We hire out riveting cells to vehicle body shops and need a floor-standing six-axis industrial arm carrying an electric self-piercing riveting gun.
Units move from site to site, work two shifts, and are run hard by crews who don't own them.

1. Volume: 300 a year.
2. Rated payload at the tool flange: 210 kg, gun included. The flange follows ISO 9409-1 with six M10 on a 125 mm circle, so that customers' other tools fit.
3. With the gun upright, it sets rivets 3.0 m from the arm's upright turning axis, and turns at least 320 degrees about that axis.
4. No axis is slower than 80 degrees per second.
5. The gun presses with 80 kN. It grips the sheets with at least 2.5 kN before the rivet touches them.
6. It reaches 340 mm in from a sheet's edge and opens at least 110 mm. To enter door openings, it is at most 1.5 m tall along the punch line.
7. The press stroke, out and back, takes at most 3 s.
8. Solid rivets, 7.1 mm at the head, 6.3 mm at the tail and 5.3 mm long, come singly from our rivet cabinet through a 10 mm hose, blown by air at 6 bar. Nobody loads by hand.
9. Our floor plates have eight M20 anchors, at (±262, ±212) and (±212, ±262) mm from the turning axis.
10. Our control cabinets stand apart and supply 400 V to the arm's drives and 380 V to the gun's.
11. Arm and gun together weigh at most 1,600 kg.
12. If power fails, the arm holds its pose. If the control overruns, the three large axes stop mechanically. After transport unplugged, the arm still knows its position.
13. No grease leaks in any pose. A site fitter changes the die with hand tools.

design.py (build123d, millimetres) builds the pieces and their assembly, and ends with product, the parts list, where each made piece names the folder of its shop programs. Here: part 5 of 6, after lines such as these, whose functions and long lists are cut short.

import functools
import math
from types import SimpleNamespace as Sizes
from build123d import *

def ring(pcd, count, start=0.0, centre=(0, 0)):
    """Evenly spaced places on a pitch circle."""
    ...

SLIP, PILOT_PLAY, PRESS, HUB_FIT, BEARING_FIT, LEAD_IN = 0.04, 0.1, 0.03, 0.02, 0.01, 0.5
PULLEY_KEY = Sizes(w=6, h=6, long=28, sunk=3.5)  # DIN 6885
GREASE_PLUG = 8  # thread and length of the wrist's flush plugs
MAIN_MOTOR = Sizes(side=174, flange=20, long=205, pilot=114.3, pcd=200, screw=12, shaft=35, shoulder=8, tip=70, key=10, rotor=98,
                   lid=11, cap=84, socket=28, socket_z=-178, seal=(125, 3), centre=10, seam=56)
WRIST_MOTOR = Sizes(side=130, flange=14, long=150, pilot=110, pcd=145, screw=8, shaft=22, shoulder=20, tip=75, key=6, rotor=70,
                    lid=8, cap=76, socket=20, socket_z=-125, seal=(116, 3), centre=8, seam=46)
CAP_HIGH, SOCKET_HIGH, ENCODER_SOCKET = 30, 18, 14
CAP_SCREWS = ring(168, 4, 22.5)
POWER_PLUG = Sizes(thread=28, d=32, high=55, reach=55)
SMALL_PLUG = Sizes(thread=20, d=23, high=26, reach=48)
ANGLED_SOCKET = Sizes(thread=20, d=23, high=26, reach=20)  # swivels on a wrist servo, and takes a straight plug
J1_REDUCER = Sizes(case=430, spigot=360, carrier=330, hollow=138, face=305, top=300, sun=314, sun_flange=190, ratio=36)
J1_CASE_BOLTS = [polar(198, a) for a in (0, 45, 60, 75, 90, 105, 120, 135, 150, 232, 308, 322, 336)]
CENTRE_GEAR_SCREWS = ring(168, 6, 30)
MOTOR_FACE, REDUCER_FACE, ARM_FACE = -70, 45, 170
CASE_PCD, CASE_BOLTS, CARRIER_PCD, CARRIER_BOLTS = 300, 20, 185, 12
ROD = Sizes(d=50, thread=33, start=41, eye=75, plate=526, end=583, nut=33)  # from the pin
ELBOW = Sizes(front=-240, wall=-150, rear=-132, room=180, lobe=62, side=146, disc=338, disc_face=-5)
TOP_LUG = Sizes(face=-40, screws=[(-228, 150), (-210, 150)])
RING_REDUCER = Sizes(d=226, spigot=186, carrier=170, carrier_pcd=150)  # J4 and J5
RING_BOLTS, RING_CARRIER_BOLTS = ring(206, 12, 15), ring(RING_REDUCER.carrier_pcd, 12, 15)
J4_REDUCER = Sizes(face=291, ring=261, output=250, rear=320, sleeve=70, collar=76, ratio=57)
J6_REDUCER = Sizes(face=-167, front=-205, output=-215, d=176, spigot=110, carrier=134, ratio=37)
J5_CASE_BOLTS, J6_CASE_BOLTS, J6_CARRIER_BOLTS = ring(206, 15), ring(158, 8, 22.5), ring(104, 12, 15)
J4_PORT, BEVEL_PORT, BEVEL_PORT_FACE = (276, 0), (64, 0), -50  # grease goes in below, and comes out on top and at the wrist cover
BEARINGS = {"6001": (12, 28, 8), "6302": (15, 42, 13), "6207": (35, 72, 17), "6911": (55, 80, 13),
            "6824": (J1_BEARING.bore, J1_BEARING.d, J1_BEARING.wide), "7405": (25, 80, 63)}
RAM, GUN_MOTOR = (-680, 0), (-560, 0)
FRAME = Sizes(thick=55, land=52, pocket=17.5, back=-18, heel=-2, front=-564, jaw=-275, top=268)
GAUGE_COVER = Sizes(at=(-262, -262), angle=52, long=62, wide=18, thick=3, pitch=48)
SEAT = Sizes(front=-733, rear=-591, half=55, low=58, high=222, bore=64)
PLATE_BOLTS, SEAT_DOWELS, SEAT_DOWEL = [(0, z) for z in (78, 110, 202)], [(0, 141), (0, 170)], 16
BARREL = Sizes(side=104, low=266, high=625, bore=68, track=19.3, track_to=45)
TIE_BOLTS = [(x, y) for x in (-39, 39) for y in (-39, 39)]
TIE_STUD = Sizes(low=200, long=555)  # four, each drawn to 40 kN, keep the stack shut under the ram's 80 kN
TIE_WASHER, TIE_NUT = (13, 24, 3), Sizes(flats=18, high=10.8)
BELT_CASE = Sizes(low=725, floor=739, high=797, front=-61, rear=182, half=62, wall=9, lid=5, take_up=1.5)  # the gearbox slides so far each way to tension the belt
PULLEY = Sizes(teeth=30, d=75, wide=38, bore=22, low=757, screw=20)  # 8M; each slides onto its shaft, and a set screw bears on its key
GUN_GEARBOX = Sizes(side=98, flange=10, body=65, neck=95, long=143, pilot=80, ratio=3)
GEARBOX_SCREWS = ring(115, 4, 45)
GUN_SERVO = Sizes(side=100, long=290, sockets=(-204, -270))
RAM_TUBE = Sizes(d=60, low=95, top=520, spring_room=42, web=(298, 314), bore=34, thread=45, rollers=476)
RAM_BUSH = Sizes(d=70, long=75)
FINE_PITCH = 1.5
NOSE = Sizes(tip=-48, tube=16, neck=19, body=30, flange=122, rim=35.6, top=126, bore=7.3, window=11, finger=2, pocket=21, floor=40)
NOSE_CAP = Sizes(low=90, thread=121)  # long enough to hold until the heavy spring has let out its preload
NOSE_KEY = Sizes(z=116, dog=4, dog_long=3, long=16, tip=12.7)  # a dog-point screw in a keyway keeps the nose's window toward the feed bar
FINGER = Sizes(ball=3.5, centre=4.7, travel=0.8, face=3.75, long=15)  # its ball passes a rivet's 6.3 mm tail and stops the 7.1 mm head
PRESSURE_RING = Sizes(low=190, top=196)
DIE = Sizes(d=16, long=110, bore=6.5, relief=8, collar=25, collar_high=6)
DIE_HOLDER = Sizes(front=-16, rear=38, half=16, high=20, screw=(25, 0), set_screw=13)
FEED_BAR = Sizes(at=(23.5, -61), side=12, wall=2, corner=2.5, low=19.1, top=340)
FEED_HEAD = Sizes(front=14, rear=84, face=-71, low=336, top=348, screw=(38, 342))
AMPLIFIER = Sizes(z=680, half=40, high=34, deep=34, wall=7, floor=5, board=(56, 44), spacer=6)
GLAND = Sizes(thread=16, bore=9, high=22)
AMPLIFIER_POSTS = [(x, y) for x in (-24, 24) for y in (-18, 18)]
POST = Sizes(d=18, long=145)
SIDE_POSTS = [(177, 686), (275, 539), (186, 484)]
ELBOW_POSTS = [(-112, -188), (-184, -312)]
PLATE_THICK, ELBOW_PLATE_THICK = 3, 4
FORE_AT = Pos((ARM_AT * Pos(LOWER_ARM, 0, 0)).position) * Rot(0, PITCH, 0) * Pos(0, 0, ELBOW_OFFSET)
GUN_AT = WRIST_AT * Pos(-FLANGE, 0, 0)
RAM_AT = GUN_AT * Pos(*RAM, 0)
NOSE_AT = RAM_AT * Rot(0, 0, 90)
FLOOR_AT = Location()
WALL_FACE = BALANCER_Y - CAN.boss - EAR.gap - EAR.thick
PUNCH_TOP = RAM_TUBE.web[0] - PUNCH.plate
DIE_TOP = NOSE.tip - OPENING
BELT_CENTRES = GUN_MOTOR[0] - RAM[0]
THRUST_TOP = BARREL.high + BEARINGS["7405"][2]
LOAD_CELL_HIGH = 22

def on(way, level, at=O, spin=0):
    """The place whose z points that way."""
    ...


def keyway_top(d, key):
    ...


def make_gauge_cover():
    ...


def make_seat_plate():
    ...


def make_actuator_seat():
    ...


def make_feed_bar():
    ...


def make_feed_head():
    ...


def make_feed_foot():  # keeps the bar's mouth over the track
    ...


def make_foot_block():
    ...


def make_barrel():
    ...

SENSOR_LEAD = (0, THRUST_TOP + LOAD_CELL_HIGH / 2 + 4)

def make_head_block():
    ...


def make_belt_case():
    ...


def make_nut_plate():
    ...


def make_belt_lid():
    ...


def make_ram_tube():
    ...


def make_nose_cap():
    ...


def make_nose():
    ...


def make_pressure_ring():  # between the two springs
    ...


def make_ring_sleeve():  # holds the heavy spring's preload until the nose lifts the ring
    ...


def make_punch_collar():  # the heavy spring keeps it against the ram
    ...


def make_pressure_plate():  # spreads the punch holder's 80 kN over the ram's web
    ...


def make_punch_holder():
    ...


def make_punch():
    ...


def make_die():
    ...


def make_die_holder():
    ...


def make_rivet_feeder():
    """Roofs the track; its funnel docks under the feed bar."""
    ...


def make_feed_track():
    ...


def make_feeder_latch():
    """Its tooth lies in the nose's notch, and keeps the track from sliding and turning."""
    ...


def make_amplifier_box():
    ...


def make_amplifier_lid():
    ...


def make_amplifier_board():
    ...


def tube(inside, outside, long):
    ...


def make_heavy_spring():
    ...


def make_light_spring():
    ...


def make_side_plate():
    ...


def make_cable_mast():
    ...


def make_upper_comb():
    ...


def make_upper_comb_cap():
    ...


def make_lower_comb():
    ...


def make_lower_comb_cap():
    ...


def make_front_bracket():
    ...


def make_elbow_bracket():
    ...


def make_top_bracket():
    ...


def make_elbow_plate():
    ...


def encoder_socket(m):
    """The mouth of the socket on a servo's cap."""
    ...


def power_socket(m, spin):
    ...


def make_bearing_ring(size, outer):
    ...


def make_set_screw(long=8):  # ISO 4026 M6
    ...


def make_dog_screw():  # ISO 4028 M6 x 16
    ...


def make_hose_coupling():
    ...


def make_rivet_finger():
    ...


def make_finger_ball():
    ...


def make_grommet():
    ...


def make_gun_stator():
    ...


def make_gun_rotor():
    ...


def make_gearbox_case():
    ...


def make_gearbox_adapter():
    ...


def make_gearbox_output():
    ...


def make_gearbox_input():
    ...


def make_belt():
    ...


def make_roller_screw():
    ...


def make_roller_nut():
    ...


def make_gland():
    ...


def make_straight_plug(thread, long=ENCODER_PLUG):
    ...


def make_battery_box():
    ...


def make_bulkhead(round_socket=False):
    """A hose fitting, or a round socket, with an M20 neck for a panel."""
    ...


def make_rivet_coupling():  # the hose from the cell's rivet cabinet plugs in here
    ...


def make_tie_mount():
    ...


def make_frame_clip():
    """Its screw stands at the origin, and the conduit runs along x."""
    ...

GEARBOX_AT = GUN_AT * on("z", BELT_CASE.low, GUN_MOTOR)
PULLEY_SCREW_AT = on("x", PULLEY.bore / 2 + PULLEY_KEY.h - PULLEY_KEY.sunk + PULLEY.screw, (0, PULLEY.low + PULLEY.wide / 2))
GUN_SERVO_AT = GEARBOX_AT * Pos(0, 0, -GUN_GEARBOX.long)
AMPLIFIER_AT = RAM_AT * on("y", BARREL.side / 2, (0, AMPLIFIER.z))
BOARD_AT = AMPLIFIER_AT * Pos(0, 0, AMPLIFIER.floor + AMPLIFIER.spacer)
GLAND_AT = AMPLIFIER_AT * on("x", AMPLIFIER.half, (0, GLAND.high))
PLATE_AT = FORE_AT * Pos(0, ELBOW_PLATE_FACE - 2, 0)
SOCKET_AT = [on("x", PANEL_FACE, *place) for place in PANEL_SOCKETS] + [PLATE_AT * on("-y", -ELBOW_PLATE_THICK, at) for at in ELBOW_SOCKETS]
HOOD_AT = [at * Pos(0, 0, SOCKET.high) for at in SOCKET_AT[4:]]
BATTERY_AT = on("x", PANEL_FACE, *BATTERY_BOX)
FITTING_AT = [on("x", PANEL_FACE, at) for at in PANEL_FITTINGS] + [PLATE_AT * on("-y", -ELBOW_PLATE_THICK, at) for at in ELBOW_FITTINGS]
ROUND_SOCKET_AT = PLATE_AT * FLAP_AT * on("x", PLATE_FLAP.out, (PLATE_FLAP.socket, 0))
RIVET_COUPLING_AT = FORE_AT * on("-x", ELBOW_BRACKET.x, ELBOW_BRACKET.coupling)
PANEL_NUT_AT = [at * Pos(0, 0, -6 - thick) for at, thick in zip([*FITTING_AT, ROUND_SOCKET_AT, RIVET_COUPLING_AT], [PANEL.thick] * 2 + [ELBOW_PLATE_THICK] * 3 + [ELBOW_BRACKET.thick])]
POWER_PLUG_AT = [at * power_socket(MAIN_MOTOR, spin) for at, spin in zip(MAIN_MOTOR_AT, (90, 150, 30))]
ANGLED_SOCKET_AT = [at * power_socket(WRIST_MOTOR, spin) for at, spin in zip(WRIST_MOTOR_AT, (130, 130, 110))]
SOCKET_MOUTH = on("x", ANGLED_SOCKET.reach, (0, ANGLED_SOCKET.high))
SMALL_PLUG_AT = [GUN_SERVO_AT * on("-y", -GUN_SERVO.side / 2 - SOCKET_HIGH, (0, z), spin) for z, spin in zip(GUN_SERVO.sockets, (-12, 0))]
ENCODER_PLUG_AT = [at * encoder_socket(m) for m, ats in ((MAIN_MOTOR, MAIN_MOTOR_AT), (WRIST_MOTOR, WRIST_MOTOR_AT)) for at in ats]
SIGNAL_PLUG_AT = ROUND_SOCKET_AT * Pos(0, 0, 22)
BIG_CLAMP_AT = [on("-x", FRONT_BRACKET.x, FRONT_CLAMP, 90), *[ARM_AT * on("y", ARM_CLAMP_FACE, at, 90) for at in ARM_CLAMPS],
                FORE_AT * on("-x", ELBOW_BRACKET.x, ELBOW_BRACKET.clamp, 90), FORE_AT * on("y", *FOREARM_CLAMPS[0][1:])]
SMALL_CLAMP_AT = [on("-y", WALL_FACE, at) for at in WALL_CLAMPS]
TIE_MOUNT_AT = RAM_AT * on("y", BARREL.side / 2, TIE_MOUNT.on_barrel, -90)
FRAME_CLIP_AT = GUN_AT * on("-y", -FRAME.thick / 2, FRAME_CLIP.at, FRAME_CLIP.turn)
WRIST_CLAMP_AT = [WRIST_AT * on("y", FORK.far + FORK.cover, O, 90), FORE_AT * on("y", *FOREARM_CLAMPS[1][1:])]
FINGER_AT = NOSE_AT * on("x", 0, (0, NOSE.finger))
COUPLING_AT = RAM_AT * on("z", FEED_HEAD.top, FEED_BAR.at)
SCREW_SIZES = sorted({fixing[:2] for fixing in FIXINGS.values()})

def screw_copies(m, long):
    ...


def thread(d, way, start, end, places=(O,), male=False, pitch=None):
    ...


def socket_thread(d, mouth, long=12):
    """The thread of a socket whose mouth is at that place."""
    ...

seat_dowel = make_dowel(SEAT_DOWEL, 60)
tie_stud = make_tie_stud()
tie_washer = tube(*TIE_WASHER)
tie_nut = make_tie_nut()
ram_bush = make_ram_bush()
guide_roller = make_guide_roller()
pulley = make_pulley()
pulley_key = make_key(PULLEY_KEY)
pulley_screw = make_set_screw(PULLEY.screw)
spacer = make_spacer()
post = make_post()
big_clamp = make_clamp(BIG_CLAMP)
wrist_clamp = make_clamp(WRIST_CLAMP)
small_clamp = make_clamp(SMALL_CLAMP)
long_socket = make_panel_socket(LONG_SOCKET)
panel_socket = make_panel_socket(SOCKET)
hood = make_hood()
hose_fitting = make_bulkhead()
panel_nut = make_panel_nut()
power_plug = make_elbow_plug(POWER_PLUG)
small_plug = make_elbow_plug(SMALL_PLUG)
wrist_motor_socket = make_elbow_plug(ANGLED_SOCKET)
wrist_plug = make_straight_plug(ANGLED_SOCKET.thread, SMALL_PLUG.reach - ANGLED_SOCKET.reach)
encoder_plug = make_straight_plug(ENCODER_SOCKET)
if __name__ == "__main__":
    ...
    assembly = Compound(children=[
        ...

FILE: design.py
        GUN_AT * on("-y", FRAME.pocket - FRAME.thick / 2, GAUGE_COVER.at, GAUGE_COVER.angle) * make_gauge_cover(),  # Gauge cover-1
        GUN_AT * make_seat_plate(),  # Seat plate-1
        GUN_AT * make_actuator_seat(),  # Actuator seat-1
        GUN_AT * on("-x", FRAME.front + 17, SEAT_DOWELS[0]) * seat_dowel,  # Seat dowel-1
        GUN_AT * on("-x", FRAME.front + 17, SEAT_DOWELS[1]) * seat_dowel,  # Seat dowel-2
        RAM_AT * make_feed_bar(),  # Feed bar-1
        RAM_AT * make_feed_head(),  # Feed head-1
        RAM_AT * on("z", SEAT.low - PLATE_THICK) * make_feed_foot(),  # Feed foot-1
        COUPLING_AT * make_hose_coupling(),  # Hose coupling-1
        RAM_AT * on("z", SEAT.low) * ram_bush,  # Ram bush-1
        RAM_AT * on("z", SEAT.high + 5 - RAM_BUSH.long) * ram_bush,  # Ram bush-2
        RAM_AT * on("z", SEAT.high) * make_foot_block(),  # Foot block-1
        RAM_AT * on("z", BARREL.low) * make_barrel(),  # Barrel-1
        RAM_AT * make_head_block(),  # Head block-1
        RAM_AT * make_belt_case(),  # Belt case-1
        *[RAM_AT * on("z", TIE_STUD.low, at) * tie_stud for at in TIE_BOLTS],  # Tie stud
        *[RAM_AT * on("z", BELT_CASE.floor, at) * tie_washer for at in TIE_BOLTS],  # Tie washer
        *[RAM_AT * on("z", BELT_CASE.floor + TIE_WASHER[2], at) * tie_nut for at in TIE_BOLTS],  # Tie nut
        GUN_AT * on("z", BELT_CASE.floor, GUN_MOTOR) * make_nut_plate(),  # Nut plate-1
        RAM_AT * on("z", BELT_CASE.high) * make_belt_lid(),  # Belt lid-1
        RAM_AT * make_ram_tube(),  # Ram tube-1
        RAM_AT * make_roller_screw(),  # Roller screw-1
        RAM_AT * on("z", RAM_TUBE.top) * make_roller_nut(),  # Roller nut-1
        RAM_AT * on("y", RAM_TUBE.d / 2 - 1.5, (0, RAM_TUBE.rollers)) * guide_roller,  # Guide roller-1
        RAM_AT * on("-y", 1.5 - RAM_TUBE.d / 2, (0, RAM_TUBE.rollers)) * guide_roller,  # Guide roller-2
        RAM_AT * on("z", BARREL.high) * make_bearing_ring("7405", False),  # Bearing 7405 inner-1
        RAM_AT * on("z", BARREL.high) * make_bearing_ring("7405", True),  # Bearing 7405 outer-1

        RAM_AT * on("z", THRUST_TOP) * tube(BEARINGS["7405"][0], 38, 9),  # Lock nut-1
        RAM_AT * on("z", THRUST_TOP) * tube(50, BEARINGS["7405"][1] - SLIP, LOAD_CELL_HIGH),  # Force sensor-1
        RAM_AT * on("z", PULLEY.low) * pulley,  # Pulley-1
        GUN_AT * on("-z", PULLEY.low + PULLEY.wide, GUN_MOTOR) * pulley,  # Pulley-2
        RAM_AT * Pos(PULLEY.bore / 2, 0, PULLEY.low + PULLEY.wide / 2) * pulley_key,  # Pulley key-1
        RAM_AT * Pos(BELT_CENTRES + PULLEY.bore / 2, 0, PULLEY.low + PULLEY.wide / 2) * pulley_key,  # Pulley key-2
        RAM_AT * PULLEY_SCREW_AT * pulley_screw,  # Pulley screw-1
        RAM_AT * Pos(BELT_CENTRES, 0, 0) * PULLEY_SCREW_AT * pulley_screw,  # Pulley screw-2
        RAM_AT * on("z", PULLEY.low) * make_belt(),  # Belt-1
        GEARBOX_AT * make_gearbox_case(),  # Gearbox case-1
        GEARBOX_AT * make_gearbox_adapter(),  # Gearbox adapter-1
        GEARBOX_AT * make_gearbox_output(),  # Gearbox output-1
        GEARBOX_AT * make_gearbox_input(),  # Gearbox input-1
        GUN_SERVO_AT * make_gun_stator(),  # Gun stator-1
        GUN_SERVO_AT * make_gun_rotor(),  # Gun rotor-1
        RAM_AT * make_nose_cap(),  # Nose cap-1
        NOSE_AT * make_nose(),  # Nose-1
        RAM_AT * on("y", NOSE_KEY.tip, (0, NOSE_KEY.z)) * make_dog_screw(),  # Dog screw-1
        RAM_AT * make_pressure_ring(),  # Pressure ring-1
        RAM_AT * on("z", NOSE.flange) * make_ring_sleeve(),  # Ring sleeve-1
        RAM_AT * make_punch_holder(),  # Punch holder-1
        RAM_AT * on("z", PUNCH_TOP) * make_pressure_plate(),  # Pressure plate-1
        RAM_AT * on("z", PUNCH_TOP) * make_punch_collar(),  # Punch collar-1
        RAM_AT * make_punch(),  # Punch-1
        RAM_AT * on("z", PRESSURE_RING.top) * make_heavy_spring(),  # Heavy spring-1
        RAM_AT * on("z", NOSE.floor) * make_light_spring(),  # Light spring-1
        NOSE_AT * make_rivet_feeder(),  # Rivet feeder-1
        NOSE_AT * make_feed_track(),  # Feed track-1
        NOSE_AT * make_feeder_latch(),  # Feeder latch-1
        FINGER_AT * make_rivet_finger(),  # Rivet finger-1
        FINGER_AT * Pos(0, 0, FINGER.centre) * make_finger_ball(),  # Finger ball-1
        RAM_AT * on("z", DIE_TOP) * make_die(),  # Die-1
        RAM_AT * on("z", FRAME.jaw) * make_die_holder(),  # Die holder-1
        RAM_AT * on("y", (DIE.d - SLIP) / 2 + 8, (0, FRAME.jaw + DIE_HOLDER.set_screw)) * make_set_screw(),  # Set screw-1
        AMPLIFIER_AT * make_amplifier_box(),  # Amplifier box-1
        AMPLIFIER_AT * on("z", AMPLIFIER.deep) * make_amplifier_lid(),  # Amplifier lid-1
        BOARD_AT * make_amplifier_board(),  # Amplifier board-1
        AMPLIFIER_AT * on("z", AMPLIFIER.floor, AMPLIFIER_POSTS[0]) * spacer,  # Spacer-1
        AMPLIFIER_AT * on("z", AMPLIFIER.floor, AMPLIFIER_POSTS[1]) * spacer,  # Spacer-2
        AMPLIFIER_AT * on("z", AMPLIFIER.floor, AMPLIFIER_POSTS[2]) * spacer,  # Spacer-3
        AMPLIFIER_AT * on("z", AMPLIFIER.floor, AMPLIFIER_POSTS[3]) * spacer,  # Spacer-4
        AMPLIFIER_AT * Pos(0, AMPLIFIER.z - SENSOR_LEAD[1], 0) * make_grommet(),  # Grommet-1
        GLAND_AT * make_gland(),  # Gland-1
        on("-y", WALL_FACE, SIDE_POSTS[0]) * post,  # Post-1
        on("-y", WALL_FACE, SIDE_POSTS[1]) * post,  # Post-2
        on("-y", WALL_FACE, SIDE_POSTS[2]) * post,  # Post-3
        FORE_AT * on("-y", ELBOW.disc_face - 2, ELBOW_POSTS[0]) * post,  # Post-4
        FORE_AT * on("-y", ELBOW.disc_face - 2, ELBOW_POSTS[1]) * post,  # Post-5
        Pos(0, WALL_FACE - POST.long, 0) * make_side_plate(),  # Side plate-1
        Pos(0, WALL_FACE, 0) * make_cable_mast(),  # Cable mast-1
        FLOOR_AT * make_upper_comb(),  # Upper comb-1
        FLOOR_AT * make_upper_comb_cap(),  # Upper comb cap-1
        FLOOR_AT * make_lower_comb(),  # Lower comb-1
        FLOOR_AT * make_lower_comb_cap(),  # Lower comb cap-1
        FLOOR_AT * make_front_bracket(),  # Front bracket-1
        FORE_AT * make_elbow_bracket(),  # Elbow bracket-1
        FORE_AT * Pos(0, TOP_LUG.face, 0) * make_top_bracket(),  # Top bracket-1
        PLATE_AT * make_elbow_plate(),  # Elbow plate-1
        BIG_CLAMP_AT[0] * big_clamp,  # Big clamp-1
        BIG_CLAMP_AT[1] * big_clamp,  # Big clamp-2
        BIG_CLAMP_AT[2] * big_clamp,  # Big clamp-3
        BIG_CLAMP_AT[3] * big_clamp,  # Big clamp-4
        BIG_CLAMP_AT[4] * big_clamp,  # Big clamp-5
        WRIST_CLAMP_AT[0] * wrist_clamp,  # Wrist clamp-1
        WRIST_CLAMP_AT[1] * wrist_clamp,  # Wrist clamp-2
        SMALL_CLAMP_AT[0] * small_clamp,  # Small clamp-1
        SMALL_CLAMP_AT[1] * small_clamp,  # Small clamp-2
        TIE_MOUNT_AT * make_tie_mount(),  # Tie mount-1
        FRAME_CLIP_AT * make_frame_clip(),  # Frame clip-1
        SOCKET_AT[0] * long_socket,  # Long socket-1
        SOCKET_AT[1] * long_socket,  # Long socket-2
        SOCKET_AT[2] * panel_socket,  # Panel socket-1
        SOCKET_AT[3] * panel_socket,  # Panel socket-2
        SOCKET_AT[4] * panel_socket,  # Panel socket-3
        SOCKET_AT[5] * panel_socket,  # Panel socket-4
        HOOD_AT[0] * hood,  # Hood-1
        HOOD_AT[1] * hood,  # Hood-2
        BATTERY_AT * make_battery_box(),  # Battery box-1
        FITTING_AT[0] * hose_fitting,  # Hose fitting-1
        FITTING_AT[1] * hose_fitting,  # Hose fitting-2
        FITTING_AT[2] * hose_fitting,  # Hose fitting-3
        FITTING_AT[3] * hose_fitting,  # Hose fitting-4
        ROUND_SOCKET_AT * make_bulkhead(round_socket=True),  # Round socket-1
        PANEL_NUT_AT[0] * panel_nut,  # Panel nut-1
        PANEL_NUT_AT[1] * panel_nut,  # Panel nut-2
        PANEL_NUT_AT[2] * panel_nut,  # Panel nut-3
        PANEL_NUT_AT[3] * panel_nut,  # Panel nut-4
        PANEL_NUT_AT[4] * panel_nut,  # Panel nut-5
        PANEL_NUT_AT[5] * panel_nut,  # Panel nut-6
        RIVET_COUPLING_AT * make_rivet_coupling(),  # Rivet coupling-1
        POWER_PLUG_AT[0] * power_plug,  # Power plug-1
        POWER_PLUG_AT[1] * power_plug,  # Power plug-2
        POWER_PLUG_AT[2] * power_plug,  # Power plug-3
        ANGLED_SOCKET_AT[0] * wrist_motor_socket,  # Wrist motor socket-1
        ANGLED_SOCKET_AT[1] * wrist_motor_socket,  # Wrist motor socket-2
        ANGLED_SOCKET_AT[2] * wrist_motor_socket,  # Wrist motor socket-3
        ANGLED_SOCKET_AT[0] * SOCKET_MOUTH * wrist_plug,  # Wrist plug-1
        ANGLED_SOCKET_AT[1] * SOCKET_MOUTH * wrist_plug,  # Wrist plug-2
        ANGLED_SOCKET_AT[2] * SOCKET_MOUTH * wrist_plug,  # Wrist plug-3
        SMALL_PLUG_AT[0] * small_plug,  # Small plug-1
        SMALL_PLUG_AT[1] * small_plug,  # Small plug-2
        ENCODER_PLUG_AT[0] * encoder_plug,  # Encoder plug-1
        ENCODER_PLUG_AT[1] * encoder_plug,  # Encoder plug-2
        ENCODER_PLUG_AT[2] * encoder_plug,  # Encoder plug-3
        ENCODER_PLUG_AT[3] * encoder_plug,  # Encoder plug-4
        ENCODER_PLUG_AT[4] * encoder_plug,  # Encoder plug-5
        ENCODER_PLUG_AT[5] * encoder_plug,  # Encoder plug-6
        SIGNAL_PLUG_AT * make_straight_plug(20),  # Signal plug-1
        *screw_copies(3, 6),  # Screw M3x6
        *screw_copies(3, 16),  # Screw M3x16
        *screw_copies(4, 8),  # Screw M4x8
        *screw_copies(4, 10),  # Screw M4x10
        *screw_copies(4, 12),  # Screw M4x12
        *screw_copies(4, 20),  # Screw M4x20
        *screw_copies(5, 16),  # Screw M5x16
        *screw_copies(5, 20),  # Screw M5x20
        *screw_copies(6, 10),  # Screw M6x10
        *screw_copies(6, 12),  # Screw M6x12
        *screw_copies(6, 16),  # Screw M6x16
        *screw_copies(6, 35),  # Screw M6x35
        *screw_copies(6, 40),  # Screw M6x40
        *screw_copies(6, 50),  # Screw M6x50
        *screw_copies(6, 60),  # Screw M6x60
        *screw_copies(6, 70),  # Screw M6x70
        *screw_copies(8, 10),  # Screw M8x10
        *screw_copies(8, 16),  # Screw M8x16
        *screw_copies(8, 20),  # Screw M8x20
        *screw_copies(8, 25),  # Screw M8x25
        *screw_copies(8, 35),  # Screw M8x35
        *screw_copies(8, 40),  # Screw M8x40
        *screw_copies(8, 45),  # Screw M8x45
        *screw_copies(8, 60),  # Screw M8x60
        *screw_copies(10, 25),  # Screw M10x25
        *screw_copies(10, 40),  # Screw M10x40
        *screw_copies(10, 60),  # Screw M10x60
        *screw_copies(10, 75),  # Screw M10x75
        *screw_copies(10, 80),  # Screw M10x80
        *screw_copies(12, 16),  # Screw M12x16
        *screw_copies(12, 30),  # Screw M12x30
        *screw_copies(12, 40),  # Screw M12x40
        *screw_copies(12, 50),  # Screw M12x50
        *screw_copies(12, 60),  # Screw M12x60
        *screw_copies(12, 75),  # Screw M12x75
        *screw_copies(16, 40),  # Screw M16x40
        *screw_copies(16, 55),  # Screw M16x55
        *screw_copies(16, 80),  # Screw M16x80
        *screw_copies(16, 100),  # Screw M16x100
    ])

    J1_UNIT = "hollow cycloidal reducer, 3100 N m, 36:1, with main bearings and seal"
    MAIN_UNIT = "cycloidal reducer, 4900 N m, 221:1, with main bearings and seal"
    J4_UNIT = "hollow cycloidal reducer, 1600 N m, 57:1, with main bearings and seal"
    J5_UNIT = "cycloidal reducer, 1600 N m, 29:1, with main bearings and seal"
    J6_UNIT = "cycloidal reducer, 800 N m, 37:1, with main bearings for 2150 N m and seal"
    MAIN_SERVO = "AC servo motor, 30 N m, 400 V, 4000 rpm, with 90 V brake and absolute encoder"
    WRIST_SERVO = "AC servo motor, 12 N m, 400 V, 4000 rpm, with 90 V brake and absolute encoder"
    GUN_UNIT = "AC servo motor, 5 kW, 380 V, 16 N m, 32 N m peak, 6000 rpm at most, with encoder and thermal protector"
    GEARBOX_UNIT = "planetary gearbox, 3:1"
    SCREW_UNIT = "planetary roller screw 30 x 6"

    pieces = {
        "Base": {"folder": "base", "material": "ductile iron", "finish": "#1c1c1f paint"},
        "Connector panel": {"folder": "connector_panel", "material": "mild steel S235", "finish": "#1c1c1f paint"},
        "Zero plate": {"folder": "zero_plate", "material": "aluminium 5052-H32", "finish": "#cfcfda paint"},
        "Earth washer": {"bought": "serrated lock washer DIN 6798 A8.4", "finish": "zinc steel", "grams": 1},
        "Hub O-ring": {"bought": "ORING 100x3", "finish": "black rubber", "material": "rubber NBR"},
        "J1 carrier O-ring": {"bought": "ORING 300x3", "finish": "black rubber", "material": "rubber NBR"},
        "J1 case O-ring": {"bought": "ORING 365x3", "finish": "black rubber", "material": "rubber NBR"},
        "Main case O-ring": {"bought": "ORING 274x3", "finish": "black rubber", "material": "rubber NBR"},
        "Forearm O-ring": {"bought": "ORING 190x3", "finish": "black rubber", "material": "rubber NBR"},
        "Ring case O-ring": {"bought": "ORING 188x2", "finish": "black rubber", "material": "rubber NBR"},
        "J5 carrier O-ring": {"bought": "ORING 135x1.5", "finish": "black rubber", "material": "rubber NBR"},
        "Wrist cover O-ring": {"bought": "ORING 180x2", "finish": "black rubber", "material": "rubber NBR"},
        "J6 case O-ring": {"bought": "ORING 116x3", "finish": "black rubber", "material": "rubber NBR"},
        "Sealing ring": {"bought": "copper washer DIN 7603 A 12 x 18", "finish": "copper", "grams": 2},
        "Keeper washer": {"bought": "wide washer ISO 7093 M5", "finish": "steel", "grams": 2},
        "Button screw": {"bought": "ISO7380 M5x10", "finish": "blackened steel"},
        "Cable pipe": {"folder": "cable_pipe", "material": "steel C45", "finish": "blackened steel"},
        "J1 reducer case": {"bought": J1_UNIT, "finish": "blackened steel", "grams": 36000, "threads": thread(16, "z", J1_REDUCER.face, J1_REDUCER.face - 30, J1_CASE_BOLTS)},
        "J1 reducer carrier": {"bought": J1_UNIT, "finish": "steel", "grams": 49000},
        "J1 reducer sun": {"bought": J1_UNIT, "finish": "steel", "grams": 6000, "threads": thread(8, "z", J1_REDUCER.sun, J1_REDUCER.sun - 13, CENTRE_GEAR_SCREWS)},
        "J1 centre gear": {"folder": "j1_centre_gear", "material": "case-hardening steel 16MnCr5", "finish": "steel"},
        "Bearing 6824 inner": {"bought": "ball bearing 6824, 120 x 150 x 16", "finish": "steel", "grams": 220},
        "Bearing 6824 outer": {"bought": "ball bearing 6824, 120 x 150 x 16", "finish": "steel", "grams": 330},
        "Turret": {"folder": "turret", "material": "ductile iron", "finish": "#dcd22e paint", "threads": thread(8, "y", WALL_FACE, WALL_FACE + 17, SIDE_POSTS)},
        "Lip seal": {"bought": "radial shaft seal 100 x 125 x 12", "finish": "black rubber", "grams": 70, "material": "rubber NBR"},
        "J1 pinion": {"folder": "j1_pinion", "material": "case-hardening steel 16MnCr5", "finish": "steel"},
        "Stop block": {"folder": "stop_block", "material": "steel C45", "finish": "#dcd22e paint"},
        "Stop dog": {"folder": "stop_dog", "material": "steel C45", "finish": "blackened steel"},
        "Stop slug": {"folder": "stop_slug", "material": "alloy steel 42CrMo4", "finish": "blackened steel"},
        "Stop pin": {"folder": "stop_pin", "material": "alloy steel 42CrMo4", "finish": "blackened steel"},
        "Stop buffer": {"bought": "hollow rubber buffer 50 x 64 x 36, 90 Shore A", "finish": "black rubber", "grams": 55, "material": "rubber NBR"},
        "Main motor stator": {"bought": MAIN_SERVO, "finish": "#26272b paint", "grams": 14000, "threads": socket_thread(MAIN_MOTOR.socket, power_socket(MAIN_MOTOR, 0)) + thread(5, "z", -MAIN_MOTOR.long, 12 - MAIN_MOTOR.long, CAP_SCREWS)},
        "Main motor rotor": {"bought": MAIN_SERVO, "finish": "steel", "grams": 7000, "threads": thread(MAIN_MOTOR.centre, "z", MAIN_MOTOR.tip, MAIN_MOTOR.tip - 28)},
        "Main motor brake": {"bought": MAIN_SERVO, "finish": "steel", "grams": 2900},
        "Main motor encoder": {"bought": MAIN_SERVO, "finish": "black plastic", "grams": 300},
        "Main motor cap": {"bought": MAIN_SERVO, "finish": "#cc2f48 paint", "grams": 800, "threads": socket_thread(ENCODER_SOCKET, encoder_socket(MAIN_MOTOR))},
        "Main motor O-ring": {"bought": "ORING 125x3", "finish": "black rubber", "material": "rubber NBR"},
        "Wrist motor stator": {"bought": WRIST_SERVO, "finish": "#26272b paint", "grams": 9000, "threads": socket_thread(WRIST_MOTOR.socket, power_socket(WRIST_MOTOR, 0))},
        "Wrist motor rotor": {"bought": WRIST_SERVO, "finish": "steel", "grams": 3700, "threads": thread(WRIST_MOTOR.centre, "z", WRIST_MOTOR.tip, WRIST_MOTOR.tip - 28)},
        "Wrist motor brake": {"bought": WRIST_SERVO, "finish": "steel", "grams": 1600},
        "Wrist motor encoder": {"bought": WRIST_SERVO, "finish": "black plastic", "grams": 300},
        "Wrist motor cap": {"bought": WRIST_SERVO, "finish": "#cc2f48 paint", "grams": 400, "threads": socket_thread(ENCODER_SOCKET, encoder_socket(WRIST_MOTOR))},
        "Wrist motor socket": {"bought": WRIST_SERVO, "finish": "#2c2e34 plastic", "grams": 50, "threads": thread(ANGLED_SOCKET.thread, "z", 0, -12, pitch=FINE_PITCH) + socket_thread(ANGLED_SOCKET.thread, SOCKET_MOUTH, 8)},
        "Wrist motor O-ring": {"bought": "ORING 116x3", "finish": "black rubber", "material": "rubber NBR"},
        "Main reducer case": {"bought": MAIN_UNIT, "finish": "blackened steel", "grams": 21000},
        "Main reducer carrier": {"bought": MAIN_UNIT, "finish": "steel", "grams": 33800, "threads": thread(16, "z", ARM_FACE - REDUCER_FACE, ARM_FACE - REDUCER_FACE - 32, ring(CARRIER_PCD, CARRIER_BOLTS))},
        "Main reducer input": {"bought": MAIN_UNIT, "finish": "steel", "grams": 1200},
        "Lower arm": {"folder": "lower_arm", "material": "ductile iron", "finish": "#dcd22e paint"},
        "Hub cover": {"folder": "hub_cover", "material": "mild steel S235", "finish": "#dcd22e paint"},
        "Balancer can": {"folder": "balancer_can", "material": "ductile iron", "finish": "#dcd22e paint"},
        "End plate": {"folder": "end_plate", "material": "steel C45", "finish": "#dcd22e paint"},
        "Can cover": {"folder": "can_cover", "material": "aluminium 6061-T6", "finish": "#dcd22e paint"},
        "Guide bush": {"folder": "guide_bush", "material": "phosphor bronze", "finish": "bronze"},
        "Balancer rod": {"folder": "balancer_rod", "material": "hardened shaft steel", "finish": "steel", "threads": thread(ROD.thread, "z", ROD.start, ROD.eye - 5, male=True) + thread(ROD.thread, "z", ROD.plate + 23, ROD.end, male=True)},
        "Rod eye": {"folder": "rod_eye", "material": "alloy steel 42CrMo4", "finish": "blackened steel", "threads": thread(ROD.thread, "x", ROD.eye, ROD.start - 4)},
        "Spring plate": {"folder": "spring_plate", "material": "steel C45", "finish": "blackened steel"},
        "Rod nut": {"bought": "self-locking nut DIN 985 M33x2", "finish": "steel", "grams": 320, "threads": thread(ROD.thread, "z", 0, ROD.nut)},
        "Outer spring": {"folder": "outer_spring", "material": "spring steel", "finish": "blackened steel"},
        "Middle spring": {"folder": "middle_spring", "material": "spring steel", "finish": "blackened steel"},
        "Inner spring": {"folder": "inner_spring", "material": "spring steel", "finish": "blackened steel"},
        "Trunnion bush": {"bought": "bronze plain bearing 45 x 52 x 22, with grease groove", "finish": "bronze", "grams": 100},
        "Eye bush": {"bought": "bronze plain bearing 45 x 52 x 50, with grease groove", "finish": "bronze", "grams": 230},
        "Trunnion pin": {"folder": "trunnion_pin", "material": "alloy steel 42CrMo4", "finish": "blackened steel"},
        "Rod pin": {"folder": "rod_pin", "material": "alloy steel 42CrMo4", "finish": "blackened steel"},
        "Grease nipple": {"bought": "grease nipple DIN 71412 M8", "finish": "zinc steel", "grams": 5, "threads": thread(8, "z", 0, -5, male=True)},
        "Elbow housing": {"folder": "elbow_housing", "material": "ductile iron", "finish": "#dcd22e paint", "threads": thread(8, "y", ELBOW.disc_face - 2, ELBOW.disc_face + 13, ELBOW_POSTS)},
        "Forearm": {"folder": "forearm", "material": "ductile iron", "finish": "#dcd22e paint"},
        "Forearm guard": {"folder": "forearm_guard", "material": "steel DC01", "finish": "#dcd22e paint"},
        "End pinion": {"folder": "end_pinion", "material": "case-hardening steel 16MnCr5", "finish": "steel"},
        "Middle pinion": {"folder": "middle_pinion", "material": "case-hardening steel 16MnCr5", "finish": "steel"},
        "Pinion washer": {"folder": "pinion_washer", "material": "alloy steel 42CrMo4", "finish": "blackened steel"},
        "J4 shaft": {"folder": "j4_shaft", "material": "alloy steel 42CrMo4", "finish": "steel"},
        "J4 centre gear": {"folder": "j4_centre_gear", "material": "case-hardening steel 16MnCr5", "finish": "steel"},
        "J5 shaft": {"folder": "j5_shaft", "material": "steel C45", "finish": "steel"},
        "J5 centre gear": {"folder": "j5_centre_gear", "material": "case-hardening steel 16MnCr5", "finish": "steel"},
        "J6 shaft": {"folder": "j6_shaft", "material": "hardened shaft steel", "finish": "steel"},
        "J6 centre gear": {"folder": "j6_centre_gear", "material": "case-hardening steel 16MnCr5", "finish": "steel"},
        "Bearing sleeve": {"folder": "bearing_sleeve", "material": "steel C45", "finish": "steel"},
        "Tube key": {"bought": "parallel key DIN 6885 6 x 4 x 12", "finish": "steel", "grams": 2},
        "Long key": {"bought": "parallel key DIN 6885 6 x 4 x 20", "finish": "steel", "grams": 4},
        "Shaft key": {"bought": "parallel key DIN 6885 5 x 5 x 12", "finish": "steel", "grams": 2},
        "Bearing 6911 inner": {"bought": "ball bearing 6911, 55 x 80 x 13", "finish": "steel", "grams": 76},
        "Bearing 6911 outer": {"bought": "ball bearing 6911, 55 x 80 x 13", "finish": "steel", "grams": 114},
        "Bearing 6001 inner": {"bought": "BEARING 6001", "finish": "steel", "grams": 8},
        "Bearing 6001 outer": {"bought": "BEARING 6001", "finish": "steel", "grams": 13},
        "Bearing 6207 inner": {"bought": "ball bearing 6207, 35 x 72 x 17", "finish": "steel", "grams": 116},
        "Bearing 6207 outer": {"bought": "ball bearing 6207, 35 x 72 x 17", "finish": "steel", "grams": 174},
        "Large needle bearing": {"bought": "drawn-cup needle bearing HK3512", "finish": "steel", "grams": 27},
        "Small needle bearing": {"bought": "drawn-cup needle bearing HK1512", "finish": "steel", "grams": 11},
        "Thrust bearing": {"bought": "needle thrust bearing AXK1528 with two AS1528 washers", "finish": "steel", "grams": 11},
        "Small shim": {"bought": "laminated shim washer 15 x 22 x 1", "finish": "steel", "grams": 2},
        "Wide shim": {"bought": "laminated shim washer 15 x 28 x 1", "finish": "steel", "grams": 3},
        "Large shim": {"bought": "laminated shim washer 30 x 42 x 1", "finish": "steel", "grams": 5},
        "J4 reducer case": {"bought": J4_UNIT, "finish": "#30343c paint", "grams": 6000, "threads": [t for s in (1, -1) for t in thread(GREASE_PLUG, "z", s * RING_REDUCER.d / 2, s * 100, [J4_PORT])]},
        "J4 reducer carrier": {"bought": J4_UNIT, "finish": "steel", "grams": 10300, "threads": thread(10, "x", J4_REDUCER.output, J4_REDUCER.output + 20, RING_CARRIER_BOLTS)},
        "J4 reducer input": {"bought": J4_UNIT, "finish": "steel", "grams": 700},
        "Wrist body": {"folder": "wrist_body", "material": "ductile iron", "finish": "#dcd22e paint"},
        "Wrist fork": {"folder": "wrist_fork", "material": "ductile iron", "finish": "#dcd22e paint"},
        "Bevel pinion": {"bought": "hardened stock bevel gear, module 3, 20 teeth", "finish": "steel", "grams": 250, "material": "case-hardening steel 16MnCr5"},
        "Bevel wheel": {"bought": "hardened stock bevel gear, module 3, 40 teeth", "finish": "steel", "grams": 1150, "material": "case-hardening steel 16MnCr5"},
        "Mitre gear": {"bought": "hardened stock mitre gear, module 2.5, 20 teeth", "finish": "steel", "grams": 140, "material": "case-hardening steel 16MnCr5"},
        "J5 reducer case": {"bought": J5_UNIT, "finish": "#30343c paint", "grams": 3200},
        "J5 reducer carrier": {"bought": J5_UNIT, "finish": "steel", "grams": 10000},
        "J5 reducer input": {"bought": J5_UNIT, "finish": "steel", "grams": 800},
        "Wrist cover": {"folder": "wrist_cover", "material": "aluminium 6061-T6", "finish": "#dcd22e paint"},
        "Cross shaft": {"folder": "cross_shaft", "material": "alloy steel 42CrMo4", "finish": "steel"},
        "Fork gear": {"folder": "fork_gear", "material": "case-hardening steel 16MnCr5", "finish": "steel"},
        "Counter sleeve": {"folder": "counter_sleeve", "material": "steel C45", "finish": "steel"},
        "Idler spacer": {"folder": "idler_spacer", "material": "steel C45", "finish": "steel"},
        "Cover dowel": {"bought": "ISO2338 8x16", "finish": "steel"},
        "Grease plug": {"bought": "hexagon socket plug M8 x 8, coated with sealant", "finish": "blackened steel", "grams": 2, "threads": thread(GREASE_PLUG, "z", 0, -GREASE_PLUG, male=True)},
        "Fork needle bearing": {"bought": "drawn-cup needle bearing HK3016-2RS, sealed at both ends", "finish": "steel", "grams": 31},
        "Pivot sleeve": {"folder": "pivot_sleeve", "material": "case-hardening steel 16MnCr5", "finish": "steel"},
        "Idler stud": {"folder": "idler_stud", "material": "alloy steel 42CrMo4", "finish": "steel"},
        "Idler gear": {"folder": "idler_gear", "material": "case-hardening steel 16MnCr5", "finish": "steel"},
        "Bearing 6302 inner": {"bought": "ball bearing 6302, 15 x 42 x 13", "finish": "steel", "grams": 33},
        "Bearing 6302 outer": {"bought": "ball bearing 6302, 15 x 42 x 13", "finish": "steel", "grams": 49},
        "Fork cover": {"folder": "fork_cover", "material": "aluminium 6061-T6", "finish": "#dcd22e paint"},
        "J6 reducer case": {"bought": J6_UNIT, "finish": "#30343c paint", "grams": 3500},
        "J6 reducer carrier": {"bought": J6_UNIT, "finish": "#30343c paint", "grams": 4300, "threads": thread(10, "x", J6_REDUCER.output, J6_REDUCER.output + 20, J6_CARRIER_BOLTS)},
        "J6 reducer input": {"bought": J6_UNIT, "finish": "steel", "grams": 200},
        "Sealing cap": {"bought": "rubber-cased end cap VK 22 x 7", "finish": "black rubber", "grams": 5, "material": "rubber NBR"},
        "Tool flange": {"folder": "tool_flange", "material": "alloy steel 42CrMo4", "finish": "blackened steel"},
        "Flange dowel": {"bought": "ISO2338 10x20", "finish": "steel"},
        "Gun bracket": {"folder": "gun_bracket", "material": "steel C45", "finish": "#1c1c1f paint"},
        "C frame": {"folder": "c_frame", "material": "alloy steel 42CrMo4", "finish": "#d02a2c paint"},
        "Lifting bracket": {"folder": "lifting_bracket", "material": "steel C45", "finish": "#1c1c1f paint"},
        "Eye bolt": {"bought": "eye bolt DIN 580 M12", "finish": "zinc steel", "grams": 110, "threads": thread(12, "z", 0, -20, male=True)},
        "Gauge cover": {"folder": "gauge_cover", "material": "stainless steel 304", "finish": "stainless steel"},
        "Seat plate": {"folder": "seat_plate", "material": "alloy steel 42CrMo4", "finish": "#d02a2c paint"},
        "Actuator seat": {"folder": "actuator_seat", "material": "alloy steel 42CrMo4", "finish": "#d02a2c paint"},
        "Seat dowel": {"bought": "hardened dowel ISO 8734 16 x 60", "finish": "steel", "grams": 94},
        "Feed bar": {"folder": "feed_bar", "material": "stainless steel 304", "finish": "stainless steel"},
        "Feed head": {"folder": "feed_head", "material": "stainless steel 303", "finish": "stainless steel"},
        "Feed foot": {"folder": "feed_foot", "material": "stainless steel 304", "finish": "stainless steel"},
        "Hose coupling": {"bought": "full-bore push-in coupling for a 10 mm hose, M12", "finish": "black plastic", "grams": 12, "threads": thread(12, "z", 0, FEED_BAR.top - FEED_HEAD.top, male=True)},
        "Bracket dowel": {"bought": "hardened dowel ISO 8734 10 x 40", "finish": "steel", "grams": 24},
        "Tie stud": {"bought": "stud bolt DIN 976 M12 x 555, class 10.9", "finish": "blackened steel", "grams": 410, "threads": thread(12, "z", 0, TIE_STUD.long, male=True)},
        "Tie washer": {"bought": "hardened washer EN 14399-6, 13 x 24 x 3", "finish": "steel", "grams": 7},
        "Tie nut": {"bought": "ISO4032 M12", "finish": "blackened steel"},
        "Nut plate": {"folder": "nut_plate", "material": "steel C45", "finish": "blackened steel"},
        "Ram bush": {"folder": "ram_bush", "material": "phosphor bronze", "finish": "bronze"},
        "Foot block": {"folder": "foot_block", "material": "aluminium 6061-T6", "finish": "#45464b anodised aluminium"},
        "Barrel": {"folder": "barrel", "material": "aluminium 6061-T6", "finish": "#2b2b2e anodised aluminium"},
        "Head block": {"folder": "head_block", "material": "aluminium 6061-T6", "finish": "#2b2b2e anodised aluminium"},
        "Belt case": {"folder": "belt_case", "material": "aluminium 6061-T6", "finish": "#2b2b2e anodised aluminium"},
        "Belt lid": {"folder": "belt_lid", "material": "aluminium 6061-T6", "finish": "#2b2b2e anodised aluminium"},
        "Ram tube": {"folder": "ram_tube", "material": "alloy steel 42CrMo4", "finish": "chrome", "threads": thread(RAM_TUBE.thread, "z", RAM_TUBE.low, NOSE_CAP.thread - 1, pitch=FINE_PITCH) + thread(RAM_TUBE.thread, "z", RAM_TUBE.top, RAM_TUBE.top - 24, pitch=FINE_PITCH)},
        "Roller screw": {"bought": SCREW_UNIT, "finish": "steel", "grams": 2700, "threads": thread(BEARINGS["7405"][0], "z", THRUST_TOP - 2, THRUST_TOP + 14, male=True, pitch=FINE_PITCH)},
        "Roller nut": {"bought": SCREW_UNIT, "finish": "steel", "grams": 1700, "threads": thread(RAM_TUBE.thread, "z", 0, -22, male=True, pitch=FINE_PITCH)},
        "Guide roller": {"bought": "track roller 19 x 11 with a short M8 stud", "finish": "steel", "grams": 29, "threads": thread(8, "z", 0, -10, male=True)},
        "Bearing 7405 inner": {"bought": "matched set of three angular-contact ball bearings 7405, 25 x 80 x 63", "finish": "steel", "grams": 680},
        "Bearing 7405 outer": {"bought": "matched set of three angular-contact ball bearings 7405, 25 x 80 x 63", "finish": "steel", "grams": 1020},
        "Lock nut": {"bought": "lock nut with locking insert KMK 5, M25x1.5", "finish": "steel", "grams": 30, "threads": thread(BEARINGS["7405"][0], "z", 0, 9, pitch=FINE_PITCH)},
        "Force sensor": {"bought": "strain-gauge force sensor ring, 100 kN, 1 kohm bridge", "finish": "stainless steel", "grams": 480},
        "Pulley": {"bought": "timing pulley 8M, 30 teeth, 38 wide, one flange, bored 22 H7 with keyway and M6", "finish": "steel", "grams": 1100,
                   "threads": thread(6, "x", PULLEY.d / 2, keyway_top(PULLEY.bore, PULLEY_KEY), [(0, PULLEY.wide / 2)])},
        "Pulley key": {"bought": "parallel key DIN 6885 6 x 6 x 28", "finish": "steel", "grams": 8},
        "Pulley screw": {"bought": "ISO4026 M6x20", "finish": "blackened steel"},
        "Belt": {"bought": "carbon-cord timing belt 480-8M, 36 wide", "finish": "black rubber", "grams": 90, "material": "rubber CR"},
        "Gearbox case": {"bought": GEARBOX_UNIT, "finish": "#ded8c6 paint", "grams": 2000},
        "Gearbox adapter": {"bought": GEARBOX_UNIT, "finish": "#3c3c42 paint", "grams": 1600, "threads": thread(8, "z", -GUN_GEARBOX.long, 20 - GUN_GEARBOX.long, GEARBOX_SCREWS)},
        "Gearbox output": {"bought": GEARBOX_UNIT, "finish": "steel", "grams": 1300},
        "Gearbox input": {"bought": GEARBOX_UNIT, "finish": "steel", "grams": 400},
        "Gun stator": {"bought": GUN_UNIT, "finish": "#222322 paint", "grams": 10000, "threads": [t for z in GUN_SERVO.sockets for t in socket_thread(SMALL_PLUG.thread, on("-y", -GUN_SERVO.side / 2 - SOCKET_HIGH, (0, z)))]},
        "Gun rotor": {"bought": GUN_UNIT, "finish": "steel", "grams": 4000},
        "Nose cap": {"folder": "nose_cap", "material": "phosphor bronze", "finish": "bronze", "threads": thread(RAM_TUBE.thread, "z", RAM_TUBE.low + 3, NOSE_CAP.thread, male=True, pitch=FINE_PITCH)},
        "Nose": {"folder": "nose", "material": "tool steel O1", "finish": "steel"},
        "Punch holder": {"folder": "punch_holder", "material": "tool steel O1", "finish": "steel"},
        "Pressure plate": {"folder": "pressure_plate", "material": "tool steel O1", "finish": "steel"},
        "Punch collar": {"folder": "punch_collar", "material": "alloy steel 42CrMo4", "finish": "steel"},
        "Punch": {"folder": "punch", "material": "tool steel O1", "finish": "steel"},
        "Heavy spring": {"folder": "heavy_spring", "material": "spring steel", "finish": "blackened steel"},
        "Light spring": {"folder": "light_spring", "material": "spring steel", "finish": "blackened steel"},
        "Rivet feeder": {"folder": "rivet_feeder", "material": "stainless steel 303", "finish": "stainless steel"},
        "Feed track": {"folder": "feed_track", "material": "stainless steel 303", "finish": "stainless steel"},
        "Feeder latch": {"folder": "feeder_latch", "material": "stainless steel 303", "finish": "stainless steel"},
        "Pressure ring": {"folder": "pressure_ring", "material": "alloy steel 42CrMo4", "finish": "steel"},
        "Ring sleeve": {"folder": "ring_sleeve", "material": "steel C45", "finish": "steel"},
        "Dog screw": {"bought": "set screw with dog point ISO 4028 M6 x 16", "finish": "blackened steel", "grams": 2, "threads": thread(6, "z", NOSE_KEY.dog_long, NOSE_KEY.long, male=True)},
        "Rivet finger": {"bought": "ball spring plunger M6 x 15", "finish": "steel", "grams": 2, "threads": thread(6, "z", FINGER.face, FINGER.face + FINGER.long, male=True)},
        "Finger ball": {"bought": "ball spring plunger M6 x 15", "finish": "steel", "grams": 0.2},
        "Die": {"folder": "die", "material": "tool steel O1", "finish": "blackened steel"},
        "Die holder": {"folder": "die_holder", "material": "steel C45", "finish": "blackened steel"},
        "Set screw": {"bought": "ISO4026 M6x8", "finish": "blackened steel"},
        "Amplifier box": {"folder": "amplifier_box", "material": "aluminium 6061-T6", "finish": "#2b2b2e anodised aluminium"},

        "Amplifier lid": {"folder": "amplifier_lid", "material": "aluminium 6061-T6", "finish": "#2b2b2e anodised aluminium"},
        "Amplifier board": {"folder": "amplifier_board", "material": "FR4", "finish": "green plastic"},
        "Spacer": {"bought": "hexagon spacer M3 x 6, male and female", "finish": "brass", "grams": 1, "threads": thread(3, "z", 0, -4, male=True) + thread(3, "z", AMPLIFIER.spacer, 0.8)},
        "Grommet": {"bought": "rubber grommet for a 7 mm hole", "finish": "black rubber", "grams": 1, "material": "rubber NBR"},
        "Gland": {"bought": "cable gland M16x1.5", "finish": "black plastic", "grams": 6, "threads": thread(GLAND.thread, "z", 0, -7, male=True, pitch=FINE_PITCH)},
        "Post": {"folder": "post", "material": "free-cutting steel 11SMnPb30", "finish": "#dcd22e paint", "threads": thread(8, "z", -2.5, -12, male=True)},
        "Side plate": {"folder": "side_plate", "material": "mild steel S235", "finish": "#dcd22e paint"},
        "Cable mast": {"folder": "cable_mast", "material": "mild steel S235", "finish": "#dcd22e paint"},
        "Upper comb": {"folder": "upper_comb", "material": "aluminium 6061-T6", "finish": "#dcd22e paint"},
        "Upper comb cap": {"folder": "upper_comb_cap", "material": "aluminium 6061-T6", "finish": "#dcd22e paint"},
        "Lower comb": {"folder": "lower_comb", "material": "aluminium 6061-T6", "finish": "#dcd22e paint"},
        "Lower comb cap": {"folder": "lower_comb_cap", "material": "aluminium 6061-T6", "finish": "#dcd22e paint"},
        "Front bracket": {"folder": "front_bracket", "material": "mild steel S235", "finish": "#dcd22e paint"},
        "Elbow bracket": {"folder": "elbow_bracket", "material": "mild steel S235", "finish": "#dcd22e paint"},
        "Top bracket": {"folder": "top_bracket", "material": "structural steel S355", "finish": "#dcd22e paint"},
        "Elbow plate": {"folder": "elbow_plate", "material": "structural steel S355", "finish": "#dcd22e paint"},
        "Big clamp": {"bought": "two-part cable clamp DIN 3015, 46 mm", "finish": "black plastic", "grams": 110, "material": "PA6"},
        "Wrist clamp": {"bought": "two-part cable clamp DIN 3015, 32 mm", "finish": "black plastic", "grams": 55, "material": "PA6"},
        "Small clamp": {"bought": "two-part twin cable clamp DIN 3015, 12 and 6 mm", "finish": "black plastic", "grams": 35, "material": "PA6"},
        "Tie mount": {"bought": "screw-on cable tie mount 19 x 19", "finish": "black plastic", "grams": 1, "material": "PA6"},
        "Frame clip": {"bought": "rubber-lined steel P-clip DIN 3016, 32 x 20", "finish": "blackened steel", "grams": 28},
        "Long socket": {"bought": "heavy-duty connector 16B, bulkhead housing with crimp insert", "finish": "#9a9ba6 paint", "grams": 220},
        "Panel socket": {"bought": "heavy-duty connector 6B, bulkhead housing with crimp insert", "finish": "#9a9ba6 paint", "grams": 140},
        "Hood": {"bought": "heavy-duty connector, hood with insert, gland and locking clip", "finish": "#9a9ba6 paint", "grams": 170},
        "Battery box": {"bought": "encoder battery box with four D cells and a 0.5 A fuse, 6 V", "finish": "black plastic", "grams": 750},
        "Hose fitting": {"bought": "bulkhead hose fitting M20x1.5", "finish": "nickel", "grams": 70, "threads": thread(20, "z", 0, -14, male=True, pitch=FINE_PITCH)},
        "Rivet coupling": {"bought": "full-bore bulkhead push-in coupling for a 10 mm hose, M20x1.5", "finish": "nickel", "grams": 70, "threads": thread(20, "z", 0, -20, male=True, pitch=FINE_PITCH)},
        "Round socket": {"bought": "round panel socket, 8 pins, M20x1.5", "finish": "nickel", "grams": 60, "threads": thread(20, "z", 0, -14, male=True, pitch=FINE_PITCH) + socket_thread(20, Pos(0, 0, 22))},
        "Panel nut": {"bought": "lock nut M20x1.5", "finish": "nickel", "grams": 14, "threads": thread(20, "z", 0, 6, pitch=FINE_PITCH)},
        "Power plug": {"bought": "angled motor plug, 6 pins, 28 A", "finish": "#2c2e34 plastic", "grams": 190, "threads": thread(POWER_PLUG.thread, "z", 0, -12, pitch=FINE_PITCH)},
        "Small plug": {"bought": "angled round plug, 14 A", "finish": "#2c2e34 plastic", "grams": 80, "threads": thread(SMALL_PLUG.thread, "z", 0, -12, pitch=FINE_PITCH)},
        "Wrist plug": {"bought": "straight motor plug, 6 pins, 14 A", "finish": "#2c2e34 plastic", "grams": 40, "threads": thread(ANGLED_SOCKET.thread, "z", 0, -8, pitch=FINE_PITCH)},
        "Encoder plug": {"bought": "encoder plug, 8 pins", "finish": "black plastic", "grams": 25, "threads": thread(ENCODER_SOCKET, "z", 0, -8, pitch=FINE_PITCH)},
        "Signal plug": {"bought": "round plug, 8 pins", "finish": "black plastic", "grams": 40, "threads": thread(20, "z", 0, -8, pitch=FINE_PITCH)},
        **{f"Screw M{m}x{long}": {"bought": f"ISO4762 M{m}x{long}", "finish": "blackened steel"} for m, long in SCREW_SIZES},
    }
    bodies = {
        "base": ["Base-1", "Connector panel-1", "Zero plate-1", "Earth washer-1", "Hub O-ring-1", "J1 carrier O-ring-1", "Cable pipe-1",
            "J1 reducer carrier-1", "Long socket-1", "Long socket-2", "Panel socket-1", "Panel socket-2", "Battery box-1", "Hose fitting-1",
            "Hose fitting-2", "Panel nut-1", "Panel nut-2", "Sealing ring-9"],
        "slug": ["Stop slug-1"],
        "wrist": ["Hub O-ring-2", "J5 carrier O-ring-1", "Bearing sleeve-1", "Bearing 6207 outer-1", "J4 reducer carrier-1", "Wrist body-1",
            "J5 reducer carrier-1", "Bearing 6302 outer-1", "Pivot sleeve-1", "Keeper washer-6", "Keeper washer-7",
            "Button screw-6", "Button screw-7", "Flange dowel-2", "Grease plug-3"],
        "turret": ["J1 case O-ring-1", "Main case O-ring-1", "Sealing ring-1", "Sealing ring-2", "Sealing ring-3", "Sealing ring-4", "J1 reducer case-1", "Stop pin-1", "Stop buffer-1",
            "Bearing 6824 outer-1", "Turret-1", "Lip seal-1", "Stop block-1", "Stop block-2", "Stop dog-1", "Main motor stator-1", "Main motor stator-2",
            "Main motor brake-1", "Main motor brake-2", "Main motor encoder-1", "Main motor encoder-2", "Main motor cap-1", "Main motor cap-2",
            "Main motor O-ring-1", "Main motor O-ring-2", "Main reducer case-1", "Trunnion pin-1", "Trunnion pin-2", "Grease nipple-1",
            "Grease nipple-2", "Post-1", "Post-2", "Post-3", "Side plate-1", "Cable mast-1", "Upper comb-1", "Upper comb cap-1", "Lower comb-1",
            "Lower comb cap-1", "Front bracket-1", "Big clamp-1", "Small clamp-1", "Small clamp-2", "Power plug-1", "Power plug-2", "Encoder plug-1",
            "Encoder plug-2"],
        "elbow": ["Main case O-ring-2", "Forearm O-ring-1", "Ring case O-ring-1", "Sealing ring-5", "Sealing ring-6", "Sealing ring-7",
            "Sealing ring-8", "Keeper washer-1", "Keeper washer-2", "Keeper washer-3", "Button screw-1", "Button screw-2", "Button screw-3",
            "Main motor stator-3", "Main motor brake-3", "Main motor encoder-3", "Main motor cap-3", "Main motor O-ring-3", "Wrist motor stator-1",
            "Wrist motor stator-2", "Wrist motor stator-3", "Wrist motor brake-1", "Wrist motor brake-2", "Wrist motor brake-3", "Wrist motor encoder-1",
            "Wrist motor encoder-2", "Wrist motor encoder-3", "Wrist motor cap-1", "Wrist motor cap-2", "Wrist motor cap-3", "Wrist motor O-ring-1",
            "Wrist motor O-ring-2", "Wrist motor O-ring-3", "Main reducer case-2", "Elbow housing-1", "Forearm-1", "Forearm guard-1", "Bearing 6911 outer-1",
            "Bearing 6001 outer-1", "J4 reducer case-1", "Post-4", "Post-5", "Elbow bracket-1", "Top bracket-1", "Elbow plate-1", "Big clamp-4",
            "Big clamp-5", "Wrist clamp-2", "Rivet coupling-1", "Panel nut-6", "Panel socket-3", "Panel socket-4", "Hood-1", "Hood-2", "Hose fitting-3", "Hose fitting-4",
            "Round socket-1", "Panel nut-3", "Panel nut-4", "Panel nut-5", "Power plug-3", "Wrist plug-1", "Wrist plug-2", "Wrist plug-3",
            "Encoder plug-3", "Encoder plug-4", "Encoder plug-5", "Encoder plug-6", "Signal plug-1", "Grease plug-1", "Grease plug-2",
            "Wrist motor socket-1", "Wrist motor socket-2", "Wrist motor socket-3"],
        "fork": ["Ring case O-ring-2", "Wrist cover O-ring-1", "J6 case O-ring-1", "Keeper washer-4", "Keeper washer-5", "Button screw-4",
            "Button screw-5", "Wrist fork-1", "J5 reducer case-1", "Wrist cover-1", "Bearing 6302 outer-2", "Bearing 6001 outer-2", "Bearing 6001 outer-3",
            "Fork needle bearing-1", "Counter sleeve-1", "Idler spacer-1", "Cover dowel-1", "Cover dowel-2", "Grease plug-4",
            "Idler stud-1", "Bearing 6302 inner-3", "Fork cover-1", "J6 reducer case-1", "Wrist clamp-1"],
        "gun": ["Button screw-8", "J6 reducer carrier-1", "Sealing cap-1", "Tool flange-1", "Flange dowel-1", "Gun bracket-1", "C frame-1",
            "Lifting bracket-1", "Eye bolt-1", "Eye bolt-2", "Gauge cover-1", "Seat plate-1", "Actuator seat-1", "Seat dowel-1", "Seat dowel-2",
            "Feed bar-1", "Ram bush-1", "Ram bush-2", "Foot block-1", "Barrel-1", "Head block-1", "Belt case-1", "Belt lid-1", "Bearing 7405 outer-1",
            "Force sensor-1", "Belt-1", "Gearbox case-1", "Gearbox adapter-1", "Gun stator-1", "Die-1", "Die holder-1", "Set screw-1", "Amplifier box-1",
            "Amplifier lid-1", "Amplifier board-1", "Spacer-1", "Spacer-2", "Spacer-3", "Spacer-4", "Grommet-1", "Gland-1", "Tie mount-1",
            "Frame clip-1", "Small plug-1", "Small plug-2", "Bracket dowel-1", "Bracket dowel-2", "Feed head-1", "Feed foot-1", "Hose coupling-1", "Nut plate-1",
            *[f"Tie {part}-{k + 1}" for part in ("stud", "washer", "nut") for k in range(len(TIE_BOLTS))]],
        "J1 gear": ["J1 reducer sun-1", "J1 centre gear-1", "Bearing 6824 inner-1"],
        "J1 rotor": ["J1 pinion-1", "Main motor rotor-1"],
        "J2 rotor": ["Main motor rotor-2", "Main reducer input-1"],
        "J3 rotor": ["Main motor rotor-3", "Main reducer input-2"],
        "J4 rotor": ["Wrist motor rotor-1", "End pinion-1", "Pinion washer-1"],
        "J5 rotor": ["Wrist motor rotor-2", "Middle pinion-1", "Pinion washer-2"],
        "J6 rotor": ["Wrist motor rotor-3", "End pinion-2", "Pinion washer-3"],
        "lower arm": ["Main reducer carrier-1", "Main reducer carrier-2", "Lower arm-1", "Hub cover-1", "Hub cover-2", "Rod pin-1", "Grease nipple-3",
            "Big clamp-2", "Big clamp-3"],
        "can": ["Balancer can-1", "End plate-1", "Can cover-1", "Guide bush-1", "Outer spring-1", "Middle spring-1", "Inner spring-1",
            "Trunnion bush-1", "Trunnion bush-2"],
        "rod": ["Balancer rod-1", "Rod eye-1", "Spring plate-1", "Rod nut-1", "Eye bush-1"],
        "J4 shaft": ["J4 shaft-1", "J4 centre gear-1", "Long key-1", "Long key-2", "Bearing 6911 inner-1", "Large needle bearing-1", "J4 reducer input-1"],
        "J5 shaft": ["J5 shaft-1", "J5 centre gear-1", "Large shim-1", "Tube key-1", "Long key-3", "Bearing 6207 inner-1", "Small needle bearing-1",
            "Small needle bearing-2", "Small needle bearing-3", "Bevel pinion-1"],
        "J6 shaft": ["J6 shaft-1", "J6 centre gear-1", "Shaft key-1", "Shaft key-2", "Bearing 6001 inner-1", "Mitre gear-1", "Wide shim-1",
            "Thrust bearing-1", "Thrust bearing-2"],
        "cross shaft": ["Shaft key-3", "Shaft key-4", "Mitre gear-2", "Cross shaft-1", "Fork gear-1", "Bearing 6302 inner-1", "Bearing 6001 inner-2", "Small shim-1"],
        "countershaft": ["Shaft key-5", "Shaft key-6", "Mitre gear-3", "Cross shaft-2", "Fork gear-2", "Bearing 6302 inner-2", "Bearing 6001 inner-3", "Small shim-2"],
        "J5 input": ["Bevel wheel-1", "J5 reducer input-1", "Large shim-2", "Tube key-2"],
        "J6 input": ["Mitre gear-4", "J6 reducer input-1", "Small shim-3", "Shaft key-7"],
        "idler": ["Idler gear-1", "Bearing 6302 outer-3"],
        "ram": ["Ram tube-1", "Roller nut-1", "Guide roller-1", "Guide roller-2", "Nose cap-1", "Punch holder-1", "Pressure plate-1", "Punch collar-1",
            "Punch-1", "Heavy spring-1", "Light spring-1", "Dog screw-1", "Ring sleeve-1"],
        "ring": ["Pressure ring-1"],
        "screw": ["Roller screw-1", "Bearing 7405 inner-1", "Lock nut-1", "Pulley-1", "Pulley key-1", "Pulley screw-1"],
        "gearbox output": ["Pulley-2", "Pulley key-2", "Pulley screw-2", "Gearbox output-1"],
        "gun rotor": ["Gearbox input-1", "Gun rotor-1"],
